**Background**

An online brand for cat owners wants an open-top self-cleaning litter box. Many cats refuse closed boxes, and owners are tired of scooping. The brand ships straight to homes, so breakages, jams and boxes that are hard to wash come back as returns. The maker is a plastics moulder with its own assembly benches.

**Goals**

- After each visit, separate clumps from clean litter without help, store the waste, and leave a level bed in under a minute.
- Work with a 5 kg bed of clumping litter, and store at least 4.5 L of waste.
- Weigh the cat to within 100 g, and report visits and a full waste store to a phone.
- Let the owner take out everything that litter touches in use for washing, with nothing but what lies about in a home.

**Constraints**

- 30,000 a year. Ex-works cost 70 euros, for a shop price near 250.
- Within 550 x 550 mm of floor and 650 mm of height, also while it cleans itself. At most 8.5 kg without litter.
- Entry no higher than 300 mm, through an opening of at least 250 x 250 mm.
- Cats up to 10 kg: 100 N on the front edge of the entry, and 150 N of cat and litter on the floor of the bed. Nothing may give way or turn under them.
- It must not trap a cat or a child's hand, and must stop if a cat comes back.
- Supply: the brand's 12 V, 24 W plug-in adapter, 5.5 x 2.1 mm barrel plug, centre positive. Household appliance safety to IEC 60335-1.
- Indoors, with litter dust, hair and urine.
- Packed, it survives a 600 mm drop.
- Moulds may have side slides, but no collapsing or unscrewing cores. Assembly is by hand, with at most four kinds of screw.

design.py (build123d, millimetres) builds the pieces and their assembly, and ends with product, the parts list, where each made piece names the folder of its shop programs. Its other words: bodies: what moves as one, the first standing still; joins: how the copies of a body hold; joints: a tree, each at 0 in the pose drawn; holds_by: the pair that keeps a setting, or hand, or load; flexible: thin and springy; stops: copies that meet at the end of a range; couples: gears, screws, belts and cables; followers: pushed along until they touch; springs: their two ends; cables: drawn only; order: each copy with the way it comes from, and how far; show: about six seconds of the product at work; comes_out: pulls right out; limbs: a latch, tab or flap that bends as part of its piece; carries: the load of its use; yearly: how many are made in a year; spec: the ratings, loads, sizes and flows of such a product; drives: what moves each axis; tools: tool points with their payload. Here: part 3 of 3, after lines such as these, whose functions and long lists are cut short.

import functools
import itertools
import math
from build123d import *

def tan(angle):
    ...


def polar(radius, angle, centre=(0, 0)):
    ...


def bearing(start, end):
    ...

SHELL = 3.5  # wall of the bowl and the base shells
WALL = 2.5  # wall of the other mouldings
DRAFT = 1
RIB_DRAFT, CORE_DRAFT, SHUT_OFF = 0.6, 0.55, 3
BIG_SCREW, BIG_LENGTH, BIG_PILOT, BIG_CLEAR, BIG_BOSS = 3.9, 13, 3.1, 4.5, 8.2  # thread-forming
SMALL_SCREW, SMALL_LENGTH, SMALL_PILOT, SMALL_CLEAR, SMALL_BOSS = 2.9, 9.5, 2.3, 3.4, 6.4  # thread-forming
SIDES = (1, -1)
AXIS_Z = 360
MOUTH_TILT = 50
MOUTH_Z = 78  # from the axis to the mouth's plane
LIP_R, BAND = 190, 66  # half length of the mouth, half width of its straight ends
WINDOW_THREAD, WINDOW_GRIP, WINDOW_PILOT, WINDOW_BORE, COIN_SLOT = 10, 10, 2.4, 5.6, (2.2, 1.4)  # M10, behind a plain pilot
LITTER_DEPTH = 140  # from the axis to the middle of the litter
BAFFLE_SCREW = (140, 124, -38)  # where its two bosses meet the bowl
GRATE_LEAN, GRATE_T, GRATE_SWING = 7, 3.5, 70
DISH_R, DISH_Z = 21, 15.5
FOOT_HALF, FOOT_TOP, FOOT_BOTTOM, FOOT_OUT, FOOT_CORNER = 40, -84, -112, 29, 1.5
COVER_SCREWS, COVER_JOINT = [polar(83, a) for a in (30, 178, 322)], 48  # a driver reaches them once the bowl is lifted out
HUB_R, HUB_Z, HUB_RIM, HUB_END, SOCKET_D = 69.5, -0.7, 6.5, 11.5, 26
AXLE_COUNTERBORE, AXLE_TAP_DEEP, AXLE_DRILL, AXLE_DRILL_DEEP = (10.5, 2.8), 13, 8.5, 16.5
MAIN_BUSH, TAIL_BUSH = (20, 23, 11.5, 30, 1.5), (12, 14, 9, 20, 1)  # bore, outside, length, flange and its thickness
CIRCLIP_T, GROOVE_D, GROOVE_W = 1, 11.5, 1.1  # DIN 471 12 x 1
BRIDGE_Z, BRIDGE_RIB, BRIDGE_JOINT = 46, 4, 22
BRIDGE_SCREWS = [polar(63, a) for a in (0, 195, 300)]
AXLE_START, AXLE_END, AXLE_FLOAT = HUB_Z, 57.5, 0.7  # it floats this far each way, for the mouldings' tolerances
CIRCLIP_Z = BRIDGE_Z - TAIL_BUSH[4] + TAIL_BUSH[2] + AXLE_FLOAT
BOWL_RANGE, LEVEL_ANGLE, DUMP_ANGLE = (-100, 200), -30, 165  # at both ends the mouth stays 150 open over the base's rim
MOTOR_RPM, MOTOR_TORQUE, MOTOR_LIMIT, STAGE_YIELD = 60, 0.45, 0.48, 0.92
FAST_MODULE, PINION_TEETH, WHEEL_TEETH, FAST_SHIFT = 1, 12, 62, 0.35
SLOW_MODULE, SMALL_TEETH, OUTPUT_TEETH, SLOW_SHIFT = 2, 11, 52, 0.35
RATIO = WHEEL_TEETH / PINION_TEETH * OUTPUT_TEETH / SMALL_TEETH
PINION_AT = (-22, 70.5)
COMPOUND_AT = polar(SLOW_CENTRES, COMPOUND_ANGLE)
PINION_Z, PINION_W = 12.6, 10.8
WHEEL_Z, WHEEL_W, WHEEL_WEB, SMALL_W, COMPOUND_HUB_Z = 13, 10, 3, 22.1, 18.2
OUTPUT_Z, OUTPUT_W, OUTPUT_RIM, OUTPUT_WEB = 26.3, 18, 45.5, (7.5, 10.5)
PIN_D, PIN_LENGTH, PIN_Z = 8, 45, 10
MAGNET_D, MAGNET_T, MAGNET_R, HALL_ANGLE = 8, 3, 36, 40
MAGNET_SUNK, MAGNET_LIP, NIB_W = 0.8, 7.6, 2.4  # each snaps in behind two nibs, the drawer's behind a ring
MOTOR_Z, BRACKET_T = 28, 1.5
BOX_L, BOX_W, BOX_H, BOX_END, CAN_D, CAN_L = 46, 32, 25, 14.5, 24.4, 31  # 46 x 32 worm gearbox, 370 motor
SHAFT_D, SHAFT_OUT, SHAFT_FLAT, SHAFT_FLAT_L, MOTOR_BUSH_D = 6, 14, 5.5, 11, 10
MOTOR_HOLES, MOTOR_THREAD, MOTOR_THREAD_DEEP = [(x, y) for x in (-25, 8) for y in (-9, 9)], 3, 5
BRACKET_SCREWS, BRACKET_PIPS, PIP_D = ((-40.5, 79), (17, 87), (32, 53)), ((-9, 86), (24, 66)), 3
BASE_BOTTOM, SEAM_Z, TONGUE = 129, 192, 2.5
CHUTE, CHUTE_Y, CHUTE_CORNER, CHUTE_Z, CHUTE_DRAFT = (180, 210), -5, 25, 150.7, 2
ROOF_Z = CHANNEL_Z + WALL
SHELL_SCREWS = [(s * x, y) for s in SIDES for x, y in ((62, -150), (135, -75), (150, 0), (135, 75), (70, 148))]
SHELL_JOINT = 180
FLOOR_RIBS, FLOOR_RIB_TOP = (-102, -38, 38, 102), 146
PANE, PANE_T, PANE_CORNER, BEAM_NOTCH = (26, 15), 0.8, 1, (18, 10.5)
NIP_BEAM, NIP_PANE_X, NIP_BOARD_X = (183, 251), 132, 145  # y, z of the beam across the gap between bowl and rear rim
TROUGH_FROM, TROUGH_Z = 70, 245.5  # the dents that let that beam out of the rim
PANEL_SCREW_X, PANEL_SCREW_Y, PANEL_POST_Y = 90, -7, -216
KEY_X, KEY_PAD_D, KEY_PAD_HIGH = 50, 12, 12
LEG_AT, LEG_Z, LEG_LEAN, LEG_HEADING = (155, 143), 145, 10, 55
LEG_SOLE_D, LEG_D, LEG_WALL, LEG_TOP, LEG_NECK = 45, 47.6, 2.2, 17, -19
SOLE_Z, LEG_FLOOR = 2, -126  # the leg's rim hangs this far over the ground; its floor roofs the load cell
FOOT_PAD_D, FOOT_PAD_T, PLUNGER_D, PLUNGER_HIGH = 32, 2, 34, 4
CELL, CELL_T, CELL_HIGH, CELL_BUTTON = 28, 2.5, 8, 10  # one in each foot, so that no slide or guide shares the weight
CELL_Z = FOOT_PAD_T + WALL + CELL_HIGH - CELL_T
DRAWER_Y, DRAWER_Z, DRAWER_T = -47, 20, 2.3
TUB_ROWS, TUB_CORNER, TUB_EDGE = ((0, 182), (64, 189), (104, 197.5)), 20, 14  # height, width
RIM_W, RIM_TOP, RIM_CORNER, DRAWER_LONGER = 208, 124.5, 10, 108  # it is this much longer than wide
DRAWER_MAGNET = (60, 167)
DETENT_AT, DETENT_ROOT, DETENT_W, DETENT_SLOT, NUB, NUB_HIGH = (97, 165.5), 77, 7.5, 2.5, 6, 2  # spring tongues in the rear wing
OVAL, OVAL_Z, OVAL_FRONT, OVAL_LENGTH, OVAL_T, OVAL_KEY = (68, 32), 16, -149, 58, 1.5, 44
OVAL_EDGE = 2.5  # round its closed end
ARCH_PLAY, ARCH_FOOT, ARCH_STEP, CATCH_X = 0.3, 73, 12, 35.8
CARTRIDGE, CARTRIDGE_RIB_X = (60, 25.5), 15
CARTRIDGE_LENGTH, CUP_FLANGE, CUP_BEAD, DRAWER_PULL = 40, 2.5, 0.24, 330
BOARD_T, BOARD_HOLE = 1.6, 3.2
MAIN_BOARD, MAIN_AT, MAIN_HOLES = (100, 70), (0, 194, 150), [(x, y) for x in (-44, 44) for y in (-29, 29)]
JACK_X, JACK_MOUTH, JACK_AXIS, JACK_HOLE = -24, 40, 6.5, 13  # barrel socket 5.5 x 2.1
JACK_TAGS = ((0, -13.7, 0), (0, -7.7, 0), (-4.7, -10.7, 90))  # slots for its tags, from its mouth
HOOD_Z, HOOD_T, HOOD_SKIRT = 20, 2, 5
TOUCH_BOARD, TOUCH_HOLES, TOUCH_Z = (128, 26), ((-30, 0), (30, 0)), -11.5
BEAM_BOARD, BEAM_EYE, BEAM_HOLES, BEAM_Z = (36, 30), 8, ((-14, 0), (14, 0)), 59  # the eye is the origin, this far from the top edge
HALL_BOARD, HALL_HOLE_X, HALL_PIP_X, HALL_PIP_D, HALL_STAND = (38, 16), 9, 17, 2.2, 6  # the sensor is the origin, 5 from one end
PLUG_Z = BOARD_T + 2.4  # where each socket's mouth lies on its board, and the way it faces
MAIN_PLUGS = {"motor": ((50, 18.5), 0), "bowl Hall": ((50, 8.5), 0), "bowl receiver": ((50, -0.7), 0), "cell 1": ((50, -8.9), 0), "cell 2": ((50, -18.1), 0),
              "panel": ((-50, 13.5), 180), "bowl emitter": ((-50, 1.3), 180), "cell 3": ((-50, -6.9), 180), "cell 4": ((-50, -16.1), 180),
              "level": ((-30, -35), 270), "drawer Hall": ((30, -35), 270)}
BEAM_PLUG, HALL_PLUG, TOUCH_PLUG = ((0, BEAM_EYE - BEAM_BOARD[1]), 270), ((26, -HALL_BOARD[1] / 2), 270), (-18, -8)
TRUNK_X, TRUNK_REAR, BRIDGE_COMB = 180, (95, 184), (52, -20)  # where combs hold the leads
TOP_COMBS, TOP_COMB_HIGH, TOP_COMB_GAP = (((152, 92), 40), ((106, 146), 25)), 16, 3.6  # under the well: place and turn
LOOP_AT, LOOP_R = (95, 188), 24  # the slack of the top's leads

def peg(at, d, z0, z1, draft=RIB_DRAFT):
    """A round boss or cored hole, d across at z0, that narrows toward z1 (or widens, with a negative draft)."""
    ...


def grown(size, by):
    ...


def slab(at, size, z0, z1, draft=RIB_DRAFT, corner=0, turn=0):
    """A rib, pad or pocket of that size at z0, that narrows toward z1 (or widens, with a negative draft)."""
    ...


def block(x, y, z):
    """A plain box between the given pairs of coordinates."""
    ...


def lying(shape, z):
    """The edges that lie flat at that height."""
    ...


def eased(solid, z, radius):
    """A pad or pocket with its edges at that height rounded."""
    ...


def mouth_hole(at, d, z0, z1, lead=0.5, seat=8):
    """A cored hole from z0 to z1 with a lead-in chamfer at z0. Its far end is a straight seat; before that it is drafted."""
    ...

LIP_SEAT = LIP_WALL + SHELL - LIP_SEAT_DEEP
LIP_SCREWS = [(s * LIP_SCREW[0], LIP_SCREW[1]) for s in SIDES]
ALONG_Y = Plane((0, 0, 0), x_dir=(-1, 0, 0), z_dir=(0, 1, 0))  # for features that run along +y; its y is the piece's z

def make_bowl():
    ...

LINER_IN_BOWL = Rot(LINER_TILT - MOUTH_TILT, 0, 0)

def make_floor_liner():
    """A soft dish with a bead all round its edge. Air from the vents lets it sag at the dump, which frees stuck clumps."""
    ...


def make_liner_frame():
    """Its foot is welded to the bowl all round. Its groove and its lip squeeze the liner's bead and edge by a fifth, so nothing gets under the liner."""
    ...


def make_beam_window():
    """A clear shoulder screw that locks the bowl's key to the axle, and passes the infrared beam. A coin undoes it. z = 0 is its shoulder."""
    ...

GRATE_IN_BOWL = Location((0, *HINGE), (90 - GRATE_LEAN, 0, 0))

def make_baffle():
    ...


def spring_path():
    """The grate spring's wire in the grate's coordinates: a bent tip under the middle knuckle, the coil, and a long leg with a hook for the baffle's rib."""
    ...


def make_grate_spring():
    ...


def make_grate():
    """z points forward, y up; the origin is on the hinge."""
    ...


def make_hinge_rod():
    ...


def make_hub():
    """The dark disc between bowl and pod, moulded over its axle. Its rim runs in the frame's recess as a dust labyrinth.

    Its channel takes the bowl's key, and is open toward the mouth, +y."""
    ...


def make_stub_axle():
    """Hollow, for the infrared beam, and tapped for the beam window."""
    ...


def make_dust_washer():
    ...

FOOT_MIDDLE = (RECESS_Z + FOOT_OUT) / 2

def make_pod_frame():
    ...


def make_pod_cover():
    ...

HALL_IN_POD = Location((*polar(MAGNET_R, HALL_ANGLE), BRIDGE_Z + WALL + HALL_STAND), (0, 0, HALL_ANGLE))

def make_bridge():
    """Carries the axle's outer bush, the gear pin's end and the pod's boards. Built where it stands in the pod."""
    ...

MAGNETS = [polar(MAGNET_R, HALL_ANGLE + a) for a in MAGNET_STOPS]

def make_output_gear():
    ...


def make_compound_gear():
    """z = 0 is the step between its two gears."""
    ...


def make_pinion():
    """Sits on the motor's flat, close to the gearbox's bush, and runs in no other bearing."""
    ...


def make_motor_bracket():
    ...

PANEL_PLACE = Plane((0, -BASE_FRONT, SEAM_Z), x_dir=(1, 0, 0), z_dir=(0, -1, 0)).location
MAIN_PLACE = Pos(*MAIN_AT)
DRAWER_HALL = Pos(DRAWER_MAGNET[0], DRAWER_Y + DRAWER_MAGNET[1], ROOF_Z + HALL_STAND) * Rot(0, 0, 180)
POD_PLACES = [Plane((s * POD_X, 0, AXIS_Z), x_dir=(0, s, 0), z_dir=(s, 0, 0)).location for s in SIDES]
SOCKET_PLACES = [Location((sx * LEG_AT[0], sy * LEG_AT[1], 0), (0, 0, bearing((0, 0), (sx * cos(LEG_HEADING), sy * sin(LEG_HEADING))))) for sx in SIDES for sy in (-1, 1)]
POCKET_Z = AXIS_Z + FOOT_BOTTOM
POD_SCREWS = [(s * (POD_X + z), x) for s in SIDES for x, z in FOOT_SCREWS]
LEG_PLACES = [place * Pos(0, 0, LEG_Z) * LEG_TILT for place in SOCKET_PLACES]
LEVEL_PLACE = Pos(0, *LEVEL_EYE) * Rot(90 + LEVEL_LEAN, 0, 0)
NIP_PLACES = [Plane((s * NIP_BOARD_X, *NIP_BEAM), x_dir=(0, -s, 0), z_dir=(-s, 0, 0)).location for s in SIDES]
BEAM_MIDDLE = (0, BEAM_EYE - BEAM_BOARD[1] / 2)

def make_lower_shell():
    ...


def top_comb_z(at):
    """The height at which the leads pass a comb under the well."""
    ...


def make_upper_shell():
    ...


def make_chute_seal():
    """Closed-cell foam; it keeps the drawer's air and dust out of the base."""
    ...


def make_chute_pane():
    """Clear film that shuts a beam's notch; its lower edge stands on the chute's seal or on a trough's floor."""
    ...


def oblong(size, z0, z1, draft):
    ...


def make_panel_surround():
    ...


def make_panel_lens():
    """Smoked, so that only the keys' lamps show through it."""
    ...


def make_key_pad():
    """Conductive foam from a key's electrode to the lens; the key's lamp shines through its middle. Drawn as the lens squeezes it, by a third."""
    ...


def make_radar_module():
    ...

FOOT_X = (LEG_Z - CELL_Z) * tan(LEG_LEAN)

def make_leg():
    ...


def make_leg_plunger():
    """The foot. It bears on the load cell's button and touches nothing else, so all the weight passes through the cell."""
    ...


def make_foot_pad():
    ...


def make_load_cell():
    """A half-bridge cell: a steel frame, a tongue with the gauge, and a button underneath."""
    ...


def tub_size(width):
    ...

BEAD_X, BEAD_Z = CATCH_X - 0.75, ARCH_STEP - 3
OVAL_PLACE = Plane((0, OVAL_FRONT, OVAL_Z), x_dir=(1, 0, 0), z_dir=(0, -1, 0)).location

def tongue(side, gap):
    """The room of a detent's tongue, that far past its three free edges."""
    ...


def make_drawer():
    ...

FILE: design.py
def make_bag_frame():
    """Lies on the drawer's ledge and keeps the bag open."""
    outer = grown(tub_size(RIM_W), -DRAWER_T - 0.9)
    with BuildPart() as frame:
        add(slab((0, 0), outer, 0, 12, -DRAFT, RIM_CORNER - DRAWER_T))
        add([slab((0, 0), grown(outer, -2.2), 2.2, 12, -DRAFT, RIM_CORNER - DRAWER_T - 2.2), slab((0, 0), grown(outer, -8), -1, 3, 0, TUB_CORNER - 4)], mode=Mode.SUBTRACT)
    return frame.part


def case_bore(wall):
    return eased(oblong(grown(OVAL, -wall - 0.15), 0, wall - OVAL_LENGTH, CORE_DRAFT), wall - OVAL_LENGTH, OVAL_EDGE - wall)


def make_oval_case():
    """A clear holder for the deodoriser; z = 0 is its open front."""
    with BuildPart() as case:
        add([oblong(OVAL, -OVAL_KEY, 0, CORE_DRAFT), eased(oblong(OVAL, -OVAL_KEY, -OVAL_LENGTH, DRAFT), -OVAL_LENGTH, OVAL_EDGE)])
        add(block((-11.5, 11.5), (OVAL[1] / 2 - 1, OVAL[1] / 2 + 2.2), (-OVAL_KEY - 1.6, -OVAL_KEY)))  # key
        add([slab((s * (CATCH_X - 2), BEAD_Z + 0.9 - OVAL_Z), (4, 1.8), -OVAL_KEY, -12, CORE_DRAFT) for s in SIDES])  # rest on the drawer's beads
        add([case_bore(OVAL_T), *(slab((s * x, 0), (2.5, 16), -OVAL_LENGTH - 1, 5 - OVAL_LENGTH, 0) for s in SIDES for x in (12, 18))], mode=Mode.SUBTRACT)
        add(peg((0, 0), 16, -OVAL_LENGTH - 1, 5 - OVAL_LENGTH, 0), mode=Mode.SUBTRACT)  # a finger pushes the cup out
        add([slab((s * (OVAL[0] / 2 - 2.7), 0), (3, 1.4), 1 - OVAL_LENGTH, -CARTRIDGE_LENGTH) for s in SIDES])  # the cup's flange snaps in between these stops and two beads
        front = CUP_FLANGE - CARTRIDGE_LENGTH
        wall = OVAL[1] / 2 - OVAL_T - 0.15 + front * tan(CORE_DRAFT)
        for s in SIDES:
            with BuildSketch(Plane.YZ):
                Polygon(*[(s * y, z) for y, z in ((wall + 0.2, front - 0.15), (wall + 0.2, front + 2.4), (wall - CUP_BEAD, front + 0.7), (wall - CUP_BEAD, front + 0.3))][::s], align=None)
            extrude(amount=8, both=True)
    return case.part


def make_deodoriser_cup():
    """The pale cup that holds the deodoriser, open toward the case's vents."""
    fit = OVAL_T + 0.15 + CARTRIDGE_LENGTH * tan(CORE_DRAFT)
    with BuildPart() as cup:
        add(oblong(CARTRIDGE, 0, -CARTRIDGE_LENGTH, -RIB_DRAFT))
        fillet(cup.faces().sort_by(Axis.Z)[-1].edges(), 1.5)
        add(oblong(grown(OVAL, -fit), -CARTRIDGE_LENGTH, CUP_FLANGE - CARTRIDGE_LENGTH, 0))
        add([slab((x * CARTRIDGE_RIB_X, y * (OVAL[1] / 2 - fit - 0.9)), (3, 1.8), 2 - CARTRIDGE_LENGTH, -0.5, CORE_DRAFT) for x in SIDES for y in SIDES])
        add(oblong(grown(CARTRIDGE, -OVAL_T), -OVAL_T, -CARTRIDGE_LENGTH, -RIB_DRAFT), mode=Mode.SUBTRACT)
    return cup.part


# ---- Boards
def bare_board(size, middle, holes):
    with BuildPart() as board:
        with BuildSketch():
            with Locations(middle):
                RectangleRounded(*size, BOARD_CORNER)
            for at, d in holes:
                with Locations(at):
                    Circle(d / 2, mode=Mode.SUBTRACT)
        extrude(amount=BOARD_T)
    return board.part


BOARD_CORNER = 1
BOARDS = {  # size, middle, holes
    "main": (MAIN_BOARD, (0, 0), [(at, BOARD_HOLE) for at in MAIN_HOLES]),
    "touch": (TOUCH_BOARD, (0, 0), [(at, BOARD_HOLE) for at in TOUCH_HOLES]),
    "beam": (BEAM_BOARD, BEAM_MIDDLE, [(at, BOARD_HOLE) for at in BEAM_HOLES]),
    "level": (BEAM_BOARD, BEAM_MIDDLE, []),
    "hall": (HALL_BOARD, (HALL_BOARD[0] / 2 - 5, 0), [((HALL_HOLE_X, 0), BOARD_HOLE), ((HALL_PIP_X, 0), HALL_PIP_D)]),
}


def make_main_board():
    with BuildPart() as board:
        add(bare_board(*BOARDS["main"]))
        add([slab((JACK_X + x, JACK_MOUTH + y), (3, 1), -1, 3, 0, 0.5, turn) for x, y, turn in JACK_TAGS], mode=Mode.SUBTRACT)
    return board.part


def make_touch_board():
    return bare_board(*BOARDS["touch"])

def make_emitter_board():
    return bare_board(*BOARDS["beam"])


def make_receiver_board():
    return bare_board(*BOARDS["beam"])


def make_level_board():
    return bare_board(*BOARDS["level"])


def make_hall_board():
    return bare_board(*BOARDS["hall"])


def hood_towers(wall):
    return [peg(at, 6.6 + 1.6 * wall, HOOD_T - wall, HOOD_Z + HOOD_T, -DRAFT) for at in MAIN_HOLES]


def make_board_cover():
    """A drip roof over the main board, open all round for the leads. z = 0 is the board's top."""
    size, eaves = grown(MAIN_BOARD, 4), HOOD_Z - HOOD_SKIRT
    with BuildPart() as cover:
        add(slab((0, 0), size, eaves, HOOD_Z + HOOD_T, 2, 8))
        fillet(cover.faces().sort_by(Axis.Z)[-1].edges(), 1.5 * HOOD_T)
        add(slab((0, 0), grown(size, -HOOD_T), eaves, HOOD_Z, 2, 8 - HOOD_T), mode=Mode.SUBTRACT)
        add(hood_towers(HOOD_T))
        fillet(lying(cover, HOOD_Z), HOOD_T / 2)
        add([*(eased(bore, HOOD_T, HOOD_T / 4) for bore in hood_towers(0)), *(peg(at, SMALL_CLEAR, 0, HOOD_T, 0) for at in MAIN_HOLES)], mode=Mode.SUBTRACT)
    return cover.part


# ---- Bought parts
def make_gearmotor_gearbox():
    """The mounting face is z = 0, the shaft points to +z, the motor lies at -x."""
    with BuildPart() as gearbox:
        add(slab((BOX_END - BOX_L / 2, 0), (BOX_L, BOX_W), 0, -BOX_H, 0, 3))
        add(peg((0, 0), MOTOR_BUSH_D, 0, 0.8, 0))
        add([peg((0, 0), SHAFT_D + 0.1, 1, 1.9 - BOX_H, 0), *(peg(at, MOTOR_THREAD, 0, -MOTOR_THREAD_DEEP, 0) for at in MOTOR_HOLES)], mode=Mode.SUBTRACT)
    return gearbox.part


CAN_END = BOX_END - BOX_L - CAN_L
TAG_Y, TAG_LENGTH = 8, 8


def make_gearmotor_can():
    with BuildPart() as can:
        add(Plane.YZ * peg((0, -BOX_H / 2), CAN_D, CAN_END, CAN_END + CAN_L, 0))
        fillet(can.faces().sort_by(Axis.X)[0].edges(), 1.5)
        add(Plane.YZ * peg((0, -BOX_H / 2), 10, CAN_END, CAN_END - 2.4, 0))
        add([block((CAN_END - TAG_LENGTH, CAN_END), (s * TAG_Y - 0.25, s * TAG_Y + 0.25), (-BOX_H / 2 - 1.4, -BOX_H / 2 + 1.4)) for s in SIDES])
    return can.part


def make_gearmotor_shaft():
    with BuildPart() as shaft:
        add(peg((0, 0), SHAFT_D, 2 - BOX_H, SHAFT_OUT, 0))
        chamfer(shaft.edges().filter_by(GeomType.CIRCLE), 0.4)
        add(block((SHAFT_FLAT - SHAFT_D / 2, SHAFT_D), (-SHAFT_D, SHAFT_D), (SHAFT_OUT - SHAFT_FLAT_L, SHAFT_OUT)), mode=Mode.SUBTRACT)
    return shaft.part


def make_power_socket():
    """Takes the adapter's 5.5 x 2.1 barrel plug. The origin is on the board under its mouth, which faces +y."""
    with BuildPart() as socket:
        add([block((-4.5, 4.5), (-3.5, 0), (0, 11)), block((-4.5, 4.5), (-14.4, 0), (0, JACK_AXIS)), ALONG_Y * peg((0, JACK_AXIS), 8.2, -14.4, 0, 0)])
        add(ALONG_Y * peg((0, JACK_AXIS), 6.3, -9.5, 0, 0), mode=Mode.SUBTRACT)
        add(ALONG_Y * peg((0, JACK_AXIS), 2, -10, -1, 0))
    return socket.part


def flanged_bush(bore, outside, length, flange, thick):
    with BuildPart() as bush:
        add([peg((0, 0), outside, 0, thick - length, 0), peg((0, 0), flange, 0, thick, 0)])
        chamfer(bush.edges().filter_by(GeomType.CIRCLE).sort_by(Axis.Z)[0], 0.45)
        add(mouth_hole((0, 0), bore, thick, -length, 0.3, length + 2), mode=Mode.SUBTRACT)
    return bush.part


def make_main_bush():
    return flanged_bush(*MAIN_BUSH)


def make_tail_bush():
    return flanged_bush(*TAIL_BUSH)


def make_circlip():
    inner, lug, wide, gap = GROOVE_D / 2, 3.3, 3.4, 3.3  # DIN 471 12 x 1
    across = (gap + wide) / 2
    with BuildPart() as clip:
        with BuildSketch():
            with Locations((0, 0.36)):
                Circle(inner + 1.44)
            with Locations((-across, -0.6 * inner), (across, -0.6 * inner)):
                Rectangle(wide, inner + lug, align=(Align.CENTER, Align.MAX))
            Circle(inner + lug, mode=Mode.INTERSECT)
            Circle(inner, mode=Mode.SUBTRACT)
            Rectangle(gap, inner + 2 * lug, align=(Align.CENTER, Align.MAX), mode=Mode.SUBTRACT)
            with Locations((-across, -6.5), (across, -6.5)):
                Circle(0.85, mode=Mode.SUBTRACT)
        extrude(amount=CIRCLIP_T)
    return clip.part


def chamfered_pin(d, length, edge):
    with BuildPart() as pin:
        add(peg((0, 0), d, 0, length, 0))
        chamfer(pin.edges().filter_by(GeomType.CIRCLE), edge)
    return pin.part


def make_gear_pin():
    return chamfered_pin(PIN_D, PIN_LENGTH, 0.6)


def make_magnet():
    return chamfered_pin(MAGNET_D, MAGNET_T, 0.15)


def pan_screw(d, length, head, high, point):
    with BuildPart() as screw:
        add(peg((0, 0), head, 0, high, 0))
        fillet(screw.edges().filter_by(GeomType.CIRCLE).sort_by(Axis.Z)[-1], 0.45 * high)
        add([peg((0, 0), d, 0, point - length, 0), peg((0, 0), d, point - length, -length, 26.5)])
        add([slab((0, 0), (0.5 * head, 0.2 * d), high, 0.35 * high, 0, turn=a) for a in (0, 90)], mode=Mode.SUBTRACT)
    return screw.part


def make_big_screw():
    return pan_screw(BIG_SCREW, BIG_LENGTH, 7.4, 3.2, 3.1)


def make_small_screw():
    return pan_screw(SMALL_SCREW, SMALL_LENGTH, 5.5, 2.4, 2.3)


def make_motor_screw():
    return pan_screw(MOTOR_THREAD, 6, 5.6, 2.4, 0.4)


# ---- Where things stand
BOWL_PLACE = Pos(0, 0, AXIS_Z) * Rot(MOUTH_TILT, 0, 0)
GRATE_PLACE = BOWL_PLACE * GRATE_IN_BOWL
DRIVE_POD, IDLE_POD = POD_PLACES
DRAWER_PLACE = Pos(0, DRAWER_Y, DRAWER_Z)
HUB_PLACES = [pod * Rot(0, 0, s * MOUTH_TILT) for pod, s in zip(POD_PLACES, SIDES)]
FOOT_PLACES = [place * Pos(FOOT_X, 0, 0) for place in SOCKET_PLACES]
FLIP = Rot(0, 180, 0)
BEAM_IN_POD = Pos(0, 0, BEAM_Z + BOARD_T) * FLIP
PANE_PLACES = [Pos(0, CHUTE_Y, CHUTE_Z) * Rot(0, 0, 180) * Pos(0, -CHUTE[1] / 2 - SHELL - 5 * tan(CHUTE_DRAFT)) * Rot(90 + CHUTE_DRAFT, 0, 0) * Pos(0, PANE[1] / 2),
               *(Pos(s * NIP_PANE_X, NIP_BEAM[0], TROUGH_Z) * Rot(0, 0, -90 * s) * Rot(90 - SHUT_OFF, 0, 0) * Pos(0, PANE[1] / 2) for s in SIDES)]
TOUCH_PLACE = PANEL_PLACE * Pos(0, 0, TOUCH_Z)


def meshing(at, turn, teeth, other_at, other_teeth):
    """The angle at which a gear at other_at has a gap facing the tooth of the gear at at."""
    line = bearing(at, other_at)
    return (line + 180 - (0.5 - (line - turn) * teeth / 360) * 360 / other_teeth) % (360 / other_teeth)


COMPOUND_TURN = meshing((0, 0), 0, OUTPUT_TEETH, COMPOUND_AT, SMALL_TEETH)
PINION_TURN = meshing(COMPOUND_AT, COMPOUND_TURN, WHEEL_TEETH, PINION_AT, PINION_TEETH)
MOTOR_PLACE = DRIVE_POD * Pos(*PINION_AT, MOTOR_Z) * FLIP

if __name__ == "__main__":
    big_screw, small_screw, motor_screw, magnet = make_big_screw(), make_small_screw(), make_motor_screw(), make_magnet()
    frame, cover, bridge, hub, axle, felt, window = make_pod_frame(), make_pod_cover(), make_bridge(), make_hub(), make_stub_axle(), make_dust_washer(), make_beam_window()
    main_bush, tail_bush, circlip = make_main_bush(), make_tail_bush(), make_circlip()
    leg, plunger, pad, cell = make_leg(), make_leg_plunger(), make_foot_pad(), make_load_cell()
    emitter, receiver, hall, key_pad, pane = make_emitter_board(), make_receiver_board(), make_hall_board(), make_key_pad(), make_chute_pane()
    assembly = Compound(children=[
        Location() * make_lower_shell(),  # Lower shell-1
        Location() * make_upper_shell(),  # Upper shell-1
        *[Pos(*at, SHELL_JOINT - WALL) * FLIP * big_screw for at in SHELL_SCREWS],  # Shell screw
        Pos(0, CHUTE_Y, ROOF_Z) * make_chute_seal(),  # Chute seal-1
        *[place * pane for place in PANE_PLACES],  # Chute pane
        BOWL_PLACE * make_bowl(),  # Bowl-1
        BOWL_PLACE * LINER_IN_BOWL * make_floor_liner(),  # Floor liner-1
        BOWL_PLACE * LINER_IN_BOWL * make_liner_frame(),  # Liner frame-1
        BOWL_PLACE * make_baffle(),  # Baffle-1
        *[BOWL_PLACE * ALONG_Y.location * Pos(s * BAFFLE_SCREW[0], BAFFLE_SCREW[2], BAFFLE_SCREW[1] + WALL) * big_screw for s in SIDES],  # Baffle screw
        *[BOWL_PLACE * ALONG_Y.location * Pos(*at, LIP_SEAT) * small_screw for at in LIP_SCREWS],  # Lip screw
        GRATE_PLACE * make_grate(),  # Grate-1
        GRATE_PLACE * make_grate_spring(),  # Grate spring-1
        GRATE_PLACE * Rot(0, 90, 0) * make_hinge_rod(),  # Hinge rod-1
        *[place * Pos(0, 0, AXLE_START) * FLIP * window for place in HUB_PLACES],  # Beam window
        *[place * hub for place in HUB_PLACES],  # Hub
        *[place * Pos(0, 0, AXLE_START) * axle for place in HUB_PLACES],  # Stub axle
        *[pod * Pos(0, 0, HUB_END) * felt for pod in POD_PLACES],  # Dust washer
        *[pod * Pos(0, 0, DISH_Z) * FLIP * main_bush for pod in POD_PLACES],  # Main bush
        *[pod * Pos(0, 0, BRIDGE_Z) * FLIP * tail_bush for pod in POD_PLACES],  # Tail bush
        *[pod * Pos(0, 0, CIRCLIP_Z) * circlip for pod in POD_PLACES],  # Circlip
        *[pod * frame for pod in POD_PLACES],  # Pod frame
        *[Pos(*at, POCKET_Z - SHELL) * FLIP * big_screw for at in POD_SCREWS],  # Pod screw
        *[pod * bridge for pod in POD_PLACES],  # Bridge
        *[pod * Pos(*at, BRIDGE_JOINT + WALL) * big_screw for pod in POD_PLACES for at in BRIDGE_SCREWS],  # Bridge screw
        *[pod * cover for pod in POD_PLACES],  # Pod cover
        *[pod * Pos(*at, COVER_JOINT - WALL) * FLIP * big_screw for pod in POD_PLACES for at in COVER_SCREWS],  # Cover screw
        DRIVE_POD * Pos(0, 0, OUTPUT_Z) * make_output_gear(),  # Output gear-1
        *[DRIVE_POD * Pos(*at, OUTPUT_Z + OUTPUT_W - MAGNET_SUNK - MAGNET_T) * magnet for at in MAGNETS],  # Gear magnet
        DRIVE_POD * Pos(*COMPOUND_AT, WHEEL_Z + WHEEL_W) * Rot(0, 0, COMPOUND_TURN) * make_compound_gear(),  # Compound gear-1
        DRIVE_POD * Pos(*COMPOUND_AT, PIN_Z) * make_gear_pin(),  # Gear pin-1
        DRIVE_POD * Pos(*PINION_AT, PINION_Z) * Rot(0, 0, PINION_TURN) * make_pinion(),  # Pinion-1
        MOTOR_PLACE * make_gearmotor_gearbox(),  # Gearmotor gearbox-1
        MOTOR_PLACE * make_gearmotor_can(),  # Gearmotor can-1
        MOTOR_PLACE * Rot(0, 0, -PINION_TURN) * make_gearmotor_shaft(),  # Gearmotor shaft-1
        *[MOTOR_PLACE * Pos(*at, BRACKET_T) * motor_screw for at in MOTOR_HOLES],  # Motor screw
        DRIVE_POD * Pos(0, 0, MOTOR_Z - BRACKET_T) * make_motor_bracket(),  # Motor bracket-1
        *[DRIVE_POD * Pos(*at, MOTOR_Z) * small_screw for at in BRACKET_SCREWS],  # Bracket screw
        *[place * hall for place in (DRIVE_POD * HALL_IN_POD, DRAWER_HALL)],  # Hall board
        *[place * Pos(HALL_HOLE_X, 0, BOARD_T) * small_screw for place in (DRIVE_POD * HALL_IN_POD, DRAWER_HALL)],  # Hall screw
        *[place * emitter for place in (IDLE_POD * BEAM_IN_POD, NIP_PLACES[1])],  # Emitter board
        *[place * receiver for place in (DRIVE_POD * BEAM_IN_POD, NIP_PLACES[0])],  # Receiver board
        LEVEL_PLACE * make_level_board(),  # Level board-1
        *[pod * Pos(*at, BEAM_Z + BOARD_T) * small_screw for pod in POD_PLACES for at in BEAM_HOLES],  # Beam screw
        MAIN_PLACE * make_main_board(),  # Main board-1
        MAIN_PLACE * Pos(JACK_X, JACK_MOUTH, BOARD_T) * make_power_socket(),  # Power socket-1
        MAIN_PLACE * Pos(0, 0, BOARD_T) * make_board_cover(),  # Board cover-1
        *[MAIN_PLACE * Pos(*at, BOARD_T + HOOD_T) * small_screw for at in MAIN_HOLES],  # Board screw
        PANEL_PLACE * make_panel_surround(),  # Panel surround-1
        PANEL_PLACE * make_panel_lens(),  # Panel lens-1
        *[Pos(s * PANEL_SCREW_X, PANEL_POST_Y + WALL, SEAM_Z + PANEL_SCREW_Y) * ALONG_Y.location * big_screw for s in SIDES],  # Panel screw
        TOUCH_PLACE * make_touch_board(),  # Touch board-1
        *[TOUCH_PLACE * Pos(*at) * FLIP * small_screw for at in TOUCH_HOLES],  # Touch screw
        *[TOUCH_PLACE * Rot(0, 0, a) * Pos(KEY_X, 0, BOARD_T) * key_pad for a in (0, 180)],  # Key pad
        TOUCH_PLACE * Pos(0, 0, BOARD_T) * make_radar_module(),  # Radar module-1
        *[place * leg for place in LEG_PLACES],  # Leg
        *[place * Pos(0, 0, FOOT_PAD_T) * plunger for place in FOOT_PLACES],  # Leg plunger
        *[place * pad for place in FOOT_PLACES],  # Foot pad
        *[place * Pos(0, 0, CELL_Z) * cell for place in FOOT_PLACES],  # Load cell
        DRAWER_PLACE * make_drawer(),  # Drawer-1
        DRAWER_PLACE * Pos(*DRAWER_MAGNET, RIM_TOP - MAGNET_SUNK - MAGNET_T) * magnet,  # Drawer magnet-1
        DRAWER_PLACE * Pos(0, 0, TUB_ROWS[-1][0] + DRAWER_T) * make_bag_frame(),  # Bag frame-1
        DRAWER_PLACE * OVAL_PLACE * make_oval_case(),  # Oval case-1
        DRAWER_PLACE * OVAL_PLACE * make_deodoriser_cup(),  # Deodoriser cup-1
    ])


def point(place, x=0, y=0, z=0):
    return [round(v, 2) for v in (place * Pos(x, y, z)).position]


def way(place, x=0, y=0, z=0):
    return [round(v, 4) for v in (place * Pos(x, y, z)).position - place.position]


def copies(name, first, last):
    return [f"{name}-{k}" for k in range(first, last + 1)]


def made(name, material, finish, **more):
    return {name: {"folder": name.lower().replace(" ", "_"), "material": material, "finish": finish, **more}}


def put(names, direction=None, travel=0):
    return {"put": [names] if isinstance(names, str) else names, **({"from": list(direction), "travel": travel} if direction else {})}


def group(name, steps, direction=None, travel=0):
    return [{"group": name, "steps": steps}, put("@" + name, direction, travel)]


UP, DOWN, FRONT, REAR = (0, 0, 1), (0, 0, -1), (0, -1, 0), (0, 1, 0)
GEAR_MAGNETS = copies("Gear magnet", 1, len(MAGNETS))


def pod_steps(n):
    """Pod 1 holds the drive, pod 2 only its bearings and the beam's emitter."""
    out, inward = (SIDES[n - 1], 0, 0), (-SIDES[n - 1], 0, 0)
    motor = [put(["Gearmotor gearbox-1", "Gearmotor can-1", "Gearmotor shaft-1"]), put("Motor bracket-1", inward, 30), put(copies("Motor screw", 1, 4), inward, 25), put("Pinion-1", inward, 30)]
    drive = [put("Gear pin-1", out, 50), put("Compound gear-1", out, 50), *group("motor", motor, out, 50), put(copies("Bracket screw", 1, 3), out, 40),
             *group("output gear", [put("Output gear-1"), put(GEAR_MAGNETS, out, 10)], out, 40)]
    boards = [put("Hall board-1", out, 20), put("Hall screw-1", out, 20), put("Receiver board-1", out, 15)] if n == 1 else [put("Emitter board-1", out, 15)]
    axle = [put(f"Stub axle-{n}"), put(f"Hub-{n}", inward, 15), put(f"Dust washer-{n}", out, 55)]
    return [put(f"Pod frame-{n}"), put(f"Main bush-{n}", inward, 30), *group(f"axle {n}", axle, inward, 70), *(drive if n == 1 else []),
            *group(f"bridge {n}", [put(f"Bridge-{n}"), put(f"Tail bush-{n}", inward, 40)], out, 45), put(copies("Bridge screw", 3 * n - 2, 3 * n), out, 50), put(f"Circlip-{n}", out, 15),
            *boards, put(copies("Beam screw", 2 * n - 1, 2 * n), out, 15), put(f"Pod cover-{n}", out, 75), put(copies("Cover screw", 3 * n - 2, 3 * n), inward, 65)]


BOWL_UP, BOWL_REAR = way(BOWL_PLACE, z=1), way(BOWL_PLACE, y=1)
grate_steps = [put("Grate-1"), put("Grate spring-1", (1, 0, 0), 12), put("Hinge rod-1", (1, 0, 0), 260)]
bowl_steps = [put("Bowl-1"), put("Floor liner-1", BOWL_UP, 300), put("Liner frame-1", BOWL_UP, 300),
              {"group": "baffle", "steps": [put("Baffle-1"), {"group": "grate", "steps": grate_steps}, {"put": ["@grate"], "path": [way(BOWL_PLACE, y=4.5), way(BOWL_PLACE, z=-8), [0, 90, 0]]}]},
              {"put": ["@baffle"], "path": [way(BOWL_PLACE, y=-8), way(BOWL_PLACE, z=280)]}, put(copies("Baffle screw", 1, 2), BOWL_REAR, 80), put(copies("Lip screw", 1, 2), BOWL_REAR, 20)]
top_steps = [put("Upper shell-1"), put("Chute pane-1", REAR, 10), put(copies("Chute pane", 2, 3), UP, 30), put(["Emitter board-2", "Receiver board-2"], DOWN, 80),
             *group("drive pod", pod_steps(1), UP, 60), *group("idle pod", pod_steps(2), UP, 60), put(copies("Pod screw", 1, 8), DOWN, 120)]
panel_steps = [put("Panel surround-1"), put("Panel lens-1", FRONT, 20), *group("touch board", [put("Touch board-1"), put([*copies("Key pad", 1, 2), "Radar module-1"], FRONT, 12)], REAR, 40), put(copies("Touch screw", 1, 2), REAR, 40)]
leg_steps = lambda n: [put(f"Leg-{n}"), put(f"Load cell-{n}", DOWN, 20), put(f"Leg plunger-{n}", DOWN, 15), put(f"Foot pad-{n}", DOWN, 10)]
drawer_steps = [put("Drawer-1"), put(["Drawer magnet-1", "Bag frame-1"], UP, 25), *group("deodoriser", [put("Oval case-1"), put("Deodoriser cup-1", FRONT, 50)], DOWN, 40)]


def lead(d, colour, *points):
    """A lead on the base through these points, straight at both ends."""
    p = [Vector(at) for at in points]
    runs = [(b - a).normalized() for a, b in zip(p, p[1:])]
    ways = [runs[0], *((a + b).normalized() for a, b in zip(runs, runs[1:])), runs[-1]]
    return {"d": d, "finish": f"{colour} rubber", "through": [["base", [round(v, 1) for v in at], [round(v, 3) for v in along]] for at, along in zip(p, ways)]}


def from_plug(place, plug, out=8, aside=0):
    at, angle = plug
    return [point(place, *polar(r, angle, polar(aside, angle + 90, at)), PLUG_Z) for r in (0, out)]


def to_main(name, aside=0):
    return from_plug(MAIN_PLACE, MAIN_PLUGS[name], 10, aside)[::-1]


def trunk(side, z, start=0):
    """The harness's way along one side of the base, from the front to the rear comb."""
    x, y = TRUNK_REAR
    plan = ((112, -140), (124, -109), (158, -92), (178, -62), (TRUNK_X, FLOOR_RIBS[1]), (TRUNK_X, FLOOR_RIBS[2]), (178, 62), (158, 92), (124, 109), (113, 140), (x + 13, y - 15), (x, y))
    return [(side * a, b, z) for a, b in plan[start:]]


def down_pod(n, lane, deep=0):
    """From the bridge's edge down through the pod's foot."""
    return [point(POD_PLACES[n], lane, y, out + deep) for y, out in ((-69, 42), (-74, 27), (FOOT_TOP, FOOT_MIDDLE), (-100, FOOT_MIDDLE), (FOOT_BOTTOM - 10, FOOT_MIDDLE))]


def under_well(side, up):
    """From under a pod's foot through the two combs of the upper shell, into which the leads are tied."""
    (first, _), (second, _) = TOP_COMBS
    run = [(192, 20, 224), (174, 62, 216), (*first, top_comb_z(first)), (130, 120, 209), (*second, top_comb_z(second)), (106, 165, 203), (118, 186, 198)]
    return [(side * x, y, z + up) for x, y, z in run]


def slack_loop(side, up, name, aside=0):
    """One loose turn and on to the main board: 150 of slack, so that the leads are plugged in before the top comes down."""
    turn = [(*polar(LOOP_R + up / 2, a, LOOP_AT), 194 + up - (a - 45) / 12.5) for a in range(45, 451, 45)]
    end = to_main(name, aside)
    return [*((side * x, y, z) for x, y, z in (*turn, (77, (end[0][1] + turn[-1][1]) / 2, 157 + up / 2))), *end]


def over_bridge(z, lane):
    return [point(DRIVE_POD, *at, z) for at in (BRIDGE_COMB, (38, -39), (21, -51))] + [point(DRIVE_POD, lane + 4, -62 - (z - 54) / 3, z - 1.5)]


def motor_wire(colour, s):
    x, y, z = PINION_AT[0] - CAN_END + TAG_LENGTH - 2, PINION_AT[1] + s * TAG_Y, 57.4 + 0.9 * s
    rise = [point(DRIVE_POD, *at) for at in ((x, y, MOTOR_Z + BOX_H / 2 + 1.4), (x, y, z - 9), (x + 1.6, y - 2.1, z - 2.6), (x + 5.4, y - 7.2, z), (63.5, 38, z), (64, 22, z), (58, 2, z))]
    return lead(1.6, colour, *rise, *over_bridge(z, 4.5), *down_pod(0, 4.5, 1.2 * s), *under_well(1, 3 + 0.9 * s), *slack_loop(1, 3 + 0.9 * s, "motor", 1.25 * s))


def beam_wire(n, s):
    """One of the two wires of a pod's beam board, as far as the slack loop."""
    pod = POD_PLACES[n]
    inside = [*from_plug(pod * BEAM_IN_POD, BEAM_PLUG, aside=s), point(pod, s - 3, -48, 56.5), point(pod, s - 4.5, -63, 53)]
    return [*inside, *down_pod(n, s * 0.6 - 4.5), *under_well(SIDES[n], s * 0.6 - 3)]


def nip_wire(n, s):
    """One of the two wires of a nip board, as far as the slack loop."""
    return [*from_plug(NIP_PLACES[n], BEAM_PLUG, aside=s), (SIDES[n] * 136, 187 + s, 208), (SIDES[n] * 124, 196 + s, 198)]


def beam_wires():
    """The two emitters lie in parallel and the two receivers in series, so that either broken beam stops the bowl."""
    emitters = [lead(1.1, colour, *run(1, s), *slack_loop(-1, up + 0.6 * s, "bowl emitter", s)) for run, up in ((beam_wire, -3), (nip_wire, 0)) for colour, s in zip(("red", "grey"), SIDES)]
    link = [*beam_wire(0, -1)[:-1], (116, 177, 200), (133, 181, 207), *nip_wire(0, 1)[1::-1]]
    return [*emitters, lead(1.1, "red", *beam_wire(0, 1), *slack_loop(1, -2.4, "bowl receiver", 1)), lead(1.1, "blue", *link), lead(1.1, "grey", *nip_wire(0, -1), *slack_loop(1, -3.6, "bowl receiver", -1))]


def cell_lead(n):
    """Up the leg, through its socket's cap, and along the base."""
    place, side, rear = SOCKET_PLACES[n], SIDES[n // 2], n % 2
    up = [point(FOOT_PLACES[n], z=CELL_Z + CELL_T), *(point(LEG_PLACES[n], z=z) for z in (LEG_FLOOR + 10, -20)), point(place, z=LEG_Z + LEG_TOP + 3), point(place, 0, side * 12, 177), point(place, 0, side * 34, 173)]
    run = [(side * 92, 175, 160)] if rear else [(side * 192, -103, 163), (side * 186, -68, 151), *trunk(side, 149, 4), (side * 77, 187, 152)]
    return lead(2.5, "white", *up, *run, *to_main(f"cell {n + 1}"))


def level_lead():
    """Four cores: a pair for the lamp and a pair for the receiver."""
    x = MAIN_PLUGS["level"][0][0]
    return lead(2.5, "black", *from_plug(LEVEL_PLACE, BEAM_PLUG, 4), (-4, 154, 141), (-12, 156, 137), (x + 8, 154, 136), (x + 2, 146, 137), (x, 140, 144), (x, 142.5, 151.5), *to_main("level"))


WHITE, GREY = "#f2f2f2 plastic", "#8b8b8b plastic"
STAINLESS = {"material": "stainless steel 304", "finish": "stainless steel"}
BIG, SMALL = {"bought": "TAPPING 3.9x13", **STAINLESS}, {"bought": "TAPPING 2.9x9.5", **STAINLESS}
GEARMOTOR = f"worm gear motor 12 V {MOTOR_RPM} rpm, {MOTOR_TORQUE} N m, {BOX_L} x {BOX_W}"
MAGNET = {"bought": f"MAGNET {MAGNET_D}x{MAGNET_T}"}
BUSH = {"material": "filled pa6 with solid lubricant", "finish": "#44484a plastic"}
AXIS_AT, ROLL = [0, 0, AXIS_Z], [-1, 0, 0]
SPRING_ENDS = (spring_path()[0][0] @ 0, spring_path()[0][-1] @ 1)
GEARING = RATIO * STAGE_YIELD**2
DETENTS = {"right detent": 1, "left detent": -1}

product = {
    "name": "Open-top self-cleaning cat litter box",
    "yearly": 30000,
    "pieces": {
        **made("Lower shell", "PC-ABS", WHITE), **made("Upper shell", "PC-ABS", WHITE), **made("Chute seal", "foam", "black foam"), **made("Chute pane", "PC", "clear"),
        **made("Bowl", "PC-ABS", WHITE), **made("Baffle", "PC-ABS", WHITE), **made("Floor liner", "silicone", "#e2e2e2 rubber"), **made("Liner frame", "PC-ABS", WHITE),
        **made("Beam window", "PC", "clear", threads=[{"male": True, "d": WINDOW_THREAD, "pitch": 1.5, "from": [0, 0, -WINDOW_PILOT], "to": [0, 0, -WINDOW_GRIP]}]),
        **made("Grate", "PP-GF30", "#2e2e2e plastic"), **made("Grate spring", "stainless spring steel 301", "stainless steel"), **made("Hinge rod", "stainless steel 304", "stainless steel"),
        **made("Hub", "PA6-GF30", "#262626 plastic"), **made("Dust washer", "felt", "grey felt"),
        **made("Stub axle", "stainless steel 304", "stainless steel", threads=[{"male": False, "d": WINDOW_THREAD, "pitch": 1.5, "from": [0, 0, AXLE_COUNTERBORE[1]], "to": [0, 0, AXLE_TAP_DEEP]}]),
        **made("Pod frame", "PC-ABS", "#d8d8d8 plastic"), **made("Pod cover", "PC-ABS", WHITE), **made("Bridge", "PA6-GF30", "black plastic"),
        **made("Output gear", "acetal (POM)", "#f4f1e6 plastic"), **made("Compound gear", "PA6-GF30", "#d9cfa8 plastic"), **made("Pinion", "case-hardening steel 16MnCr5", "steel"),
        **made("Motor bracket", "galvanised steel DX51D", "zinc steel"),
        **made("Main board", "FR4", "green"), **made("Touch board", "FR4", "green"), **made("Emitter board", "FR4", "green"), **made("Receiver board", "FR4", "green"), **made("Hall board", "FR4", "green"),
        **made("Level board", "FR4", "green"), **made("Board cover", "ABS V0", "#bdbdbd plastic"), **made("Panel surround", "PC-ABS", WHITE), **made("Panel lens", "PC", "#060606 plastic"),
        **made("Leg", "ABS", GREY), **made("Leg plunger", "PA6-GF30", "black plastic"), **made("Foot pad", "rubber EPDM", "dark grey rubber"),
        **made("Drawer", "PP", GREY), **made("Bag frame", "PP", GREY), **made("Oval case", "PC", "clear"), **made("Deodoriser cup", "PP", "#dcdfe6 plastic"),
        "Gearmotor gearbox": {"bought": GEARMOTOR, "material": "zinc", "finish": "zinc", "grams": 95,
                              "threads": [{"male": False, "d": MOTOR_THREAD, "pitch": 0.5, "from": [*at, 0], "to": [*at, -MOTOR_THREAD_DEEP]} for at in MOTOR_HOLES]},
        "Gearmotor can": {"bought": GEARMOTOR, "material": "steel", "finish": "zinc steel", "grams": 52},
        "Gearmotor shaft": {"bought": GEARMOTOR, "material": "steel", "finish": "steel", "grams": 8.6},
        "Main bush": {"bought": "flanged plain bush %g x %g x %g, flange %g x %g, plastic" % MAIN_BUSH, "grams": 2.2, **BUSH},
        "Tail bush": {"bought": "flanged plain bush %g x %g x %g, flange %g x %g, plastic" % TAIL_BUSH, "grams": 0.77, **BUSH},
        "Circlip": {"bought": "shaft circlip DIN 471 12 x 1, groove 11.5 x 1.1", "material": "spring steel", "finish": "blackened steel", "grams": 0.5, "flexible": True},
        "Gear pin": {"bought": f"ISO2338 {PIN_D}x{PIN_LENGTH}"}, "Gear magnet": MAGNET, "Drawer magnet": MAGNET,
        "Load cell": {"bought": f"half-bridge load cell 50 kg, {CELL} x {CELL} x {CELL_HIGH}", "material": "steel", "finish": "zinc steel", "grams": 15},
        "Radar module": {"bought": "24 GHz presence radar module LD2420, 3.3 V 50 mA", "material": "FR4", "finish": "blue plastic", "grams": 1.2},
        "Key pad": {"bought": f"conductive foam pad {KEY_PAD_D} x {KEY_PAD_HIGH}, self-adhesive", "material": "foam", "finish": "grey foam", "grams": 0.1},
        "Power socket": {"bought": "DC barrel socket 5.5 x 2.1, 12 V 3 A", "material": "PBT-GF30", "finish": "black plastic", "grams": 1.4},
        "Motor screw": {"bought": "ISO7045 M3x6"},  # with a nylon locking patch
        **{f"{job} screw": BIG for job in ("Shell", "Baffle", "Pod", "Bridge", "Cover", "Panel")},
        **{f"{job} screw": SMALL for job in ("Lip", "Bracket", "Hall", "Beam", "Board", "Touch")},
    },
    "bodies": {
        "base": ["Lower shell-1"],
        "bowl": ["Bowl-1", "Floor liner-1", "Liner frame-1", "Baffle-1", "Hinge rod-1", "Grate spring-1", "Output gear-1", *GEAR_MAGNETS,
                 *[copy for name in ("Baffle screw", "Lip screw", "Beam window", "Hub", "Stub axle", "Dust washer", "Circlip") for copy in copies(name, 1, 2)]],
        "grate": ["Grate-1"],
        "compound gear": ["Compound gear-1"],
        "pinion": ["Pinion-1", "Gearmotor shaft-1"],
        "drawer": ["Drawer-1", "Drawer magnet-1", "Bag frame-1", "Oval case-1", "Deodoriser cup-1"],
    },

    # The gear pin and the bushes are also shut in endwise, so they stay if the plastic relaxes.
    # The liner's frame is welded by ultrasound. A bead of hot-melt holds each of the nip beam's boards in its grooves.
    "joins": [
        ["Liner frame-1", "Bowl-1", "weld"], ["Hinge rod-1", "Baffle-1", "snap"], ["Gear pin-1", "Pod frame-1", "press"], *([magnet, "Output gear-1", "snap"] for magnet in GEAR_MAGNETS),
        *[join for n in (1, 2) for join in ([f"Main bush-{n}", f"Pod frame-{n}", "press"], [f"Tail bush-{n}", f"Bridge-{n}", "press"], [f"Circlip-{n}", f"Stub axle-{n}", "snap"],
                                            [f"Hub-{n}", f"Stub axle-{n}", "overmould"], [f"Key pad-{n}", "Touch board-1", "glue"])],
        *([copy, "Upper shell-1", "glue"] for copy in (*copies("Chute pane", 1, 3), "Emitter board-2", "Receiver board-2")),
        ["Chute seal-1", "Lower shell-1", "glue"], ["Panel lens-1", "Panel surround-1", "glue"], ["Radar module-1", "Touch board-1", "solder"], ["Power socket-1", "Main board-1", "solder"],
        *[join for n in (1, 2, 3, 4) for join in ([f"Leg-{n}", "Lower shell-1", "snap"], [f"Load cell-{n}", f"Leg-{n}", "snap"], [f"Leg plunger-{n}", f"Load cell-{n}", "glue"], [f"Foot pad-{n}", f"Leg plunger-{n}", "glue"])],
        ["Drawer magnet-1", "Drawer-1", "snap"], ["Bag frame-1", "Drawer-1", "rests"], ["Oval case-1", "Drawer-1", "snap"], ["Deodoriser cup-1", "Oval case-1", "snap"],
    ],
    "joints": [
        {"name": "bowl", "type": "hinge", "on": "base", "moves": "bowl", "at": AXIS_AT, "axis": ROLL, "range": list(BOWL_RANGE)},
        {"name": "compound gear", "type": "hinge", "on": "base", "moves": "compound gear", "at": point(DRIVE_POD, *COMPOUND_AT, WHEEL_Z), "axis": ROLL},
        {"name": "pinion", "type": "hinge", "on": "base", "moves": "pinion", "at": point(DRIVE_POD, *PINION_AT, PINION_Z), "axis": ROLL},
        {"name": "grate", "type": "hinge", "on": "bowl", "moves": "grate", "at": point(GRATE_PLACE), "axis": ROLL, "range": [0, GRATE_SWING]},
        {"name": "drawer", "type": "slide", "on": "base", "moves": "drawer", "at": point(DRAWER_PLACE, z=RIM_TOP - WALL), "axis": FRONT, "range": [0, DRAWER_PULL], "comes_out": True,
         "holds_by": ["Drawer-1", "Lower shell-1"]},
    ],
    "limbs": [{"name": name, "of": "Drawer-1", "box": [list(corner) for corner in (box.min, box.max)], "at": point(DRAWER_PLACE, s * DETENT_ROOT, DETENT_AT[1], RIM_TOP - WALL / 2), "axis": [0, s, 0], "range": [0, 4]}
              for name, s in DETENTS.items() for box in [tongue(s, 1).bounding_box()]],
    "followers": [{"joint": name, "between": [name, "Lower shell-1"], "toward": -1} for name in DETENTS],
    "stops": [{"joint": "grate", "at": 0, "between": ["Grate-1", "Bowl-1"]}, {"joint": "grate", "at": GRATE_SWING, "between": ["Grate-1", "Baffle-1"]},
              {"joint": "drawer", "at": 0, "between": ["Drawer-1", "Lower shell-1"]}],
    "couples": [{"follows": "compound gear", "drive": "bowl", "ratio": -OUTPUT_TEETH / SMALL_TEETH, "between": ["Compound gear-1", "Output gear-1"]},
                {"follows": "pinion", "drive": "compound gear", "ratio": -WHEEL_TEETH / PINION_TEETH, "between": ["Pinion-1", "Compound gear-1"]}],
    "springs": [{"copy": "Grate spring-1", "from": ["grate", point(GRATE_PLACE, *SPRING_ENDS[0])], "to": ["bowl", point(GRATE_PLACE, *SPRING_ENDS[1])]}],
    # The driver's current limit sets the peak. There is no separate brake: the worm locks the bowl when the motor is off
    "drives": [{"joint": "bowl", "by": ["Gearmotor gearbox-1", "Gearmotor shaft-1"], "rated": round(MOTOR_TORQUE * GEARING, 1), "peak": round(MOTOR_LIMIT * GEARING, 1), "speed": MOTOR_RPM * 6 / RATIO, "brake": True}],
    "tools": [{"on": "Bowl-1", "at": [0, 0, AXIS_Z - LITTER_DEPTH], "payload_kg": 5}],
    # 12 V, 2 A: plug-in adapter, barrel socket on the main board, 2 A fuse, series diode. It feeds the H-bridge and the 3.3 V converter.
    # 3.3 V, 0.6 A at most: controller and radio, scale converter, sensors, lamps and radar.
    # Motor: DRV8870 H-bridge, limited to 1.27 A, on two AWG 22 wires and a JST XH plug (3 A). An analogue input reads its shunt.
    # Bowl and drawer Hall sensors: analogue inputs, three cores each. Load cells: one bridge on the HX711, three cores each.
    # Infrared beams across the bowl and across the nip at the rear rim, and the drawer's level sensor: a transistor pulses the three emitters;
    # one analogue input reads the two beams' receivers in series, another the level sensor's; two AWG 28 wires each.
    # Touch keys, their lamps and the radar: inputs and outputs on seven cores. There is no stop button: the controller stops the motor on either key or any sensor, and reverses on rising current.
    # Each lead is drawn up to its socket's mouth, without its plug; the adapter and its cord lie outside and are left off
    "cables": [
        motor_wire("red", 1), motor_wire("black", -1),
        lead(2.5, "black", *from_plug(DRIVE_POD * HALL_IN_POD, HALL_PLUG, 6), point(DRIVE_POD, 60, 19, 56.5), point(DRIVE_POD, 58, 0, 54.5), *over_bridge(54.3, 0), *down_pod(0, 0), *under_well(1, 0), *slack_loop(1, 0, "bowl Hall")),
        *beam_wires(), *map(cell_lead, range(4)),
        lead(3.5, "black", *(point(TOUCH_PLACE, *TOUCH_PLUG, -out) for out in (6, 18)), (-42, -190, 174), (-92, -172, 161), *trunk(-1, 158), (-78, 200, 155), *to_main("panel")),
        level_lead(),
        lead(2.5, "black", *from_plug(DRAWER_HALL, HALL_PLUG), *to_main("drawer Hall")),
    ],
    "order": [
        put("Lower shell-1"), *[step for n in (1, 2, 3, 4) for step in group(f"leg {n}", leg_steps(n), DOWN, 50)],
        *group("main board", [put("Main board-1"), put("Power socket-1", UP, 15)], UP, 50), put("Board cover-1", UP, 50), put(copies("Board screw", 1, 4), UP, 55),
        put(["Hall board-2", "Level board-1", "Chute seal-1"], UP, 50), put("Hall screw-2", UP, 50),
        *group("panel", panel_steps, FRONT, 50), put(copies("Panel screw", 1, 2), REAR, 30),
        *group("top", top_steps, UP, 150), put(copies("Shell screw", 1, len(SHELL_SCREWS)), DOWN, 70),  # the top's leads are plugged in while it is 150 up
        *group("bowl", bowl_steps, BOWL_UP, 420), put("Beam window-1", (-1, 0, 0), 30), put("Beam window-2", (1, 0, 0), 30),  # the owner undoes these two steps to wash the bowl
        *group("drawer", drawer_steps, FRONT, DRAWER_PULL + 60),
    ],
    # The grate has no drive: the returning litter pushes it open, and its spring shuts it. The drawer is pulled by hand.
    "show": [{"move": {"bowl": DUMP_ANGLE}, "seconds": 2}, {"move": {"bowl": 70, "grate": 55}, "seconds": 1.1}, {"move": {"bowl": LEVEL_ANGLE, "grate": 0}, "seconds": 1.1}, {"move": {"bowl": 0}, "seconds": 0.6},
             {"move": {"drawer": 200}, "seconds": 0.8}, {"move": {"drawer": 0}, "seconds": 0.8}],
    "carries": [{"on": ["Floor liner-1"], "newtons": 150}],  # a 10 kg cat on 5 kg of litter
    "spec": {"size": [500, 500, 550], "grams": 7500, "volts": 12, "watts": 24,
             "loads": [{"on": "Bowl-1", "newtons": 100, "way": DOWN, "at": point(BOWL_PLACE, 0, SHELL / 2 - LIP_R, MOUTH_Z)}]},  # the cat on the front lip
}
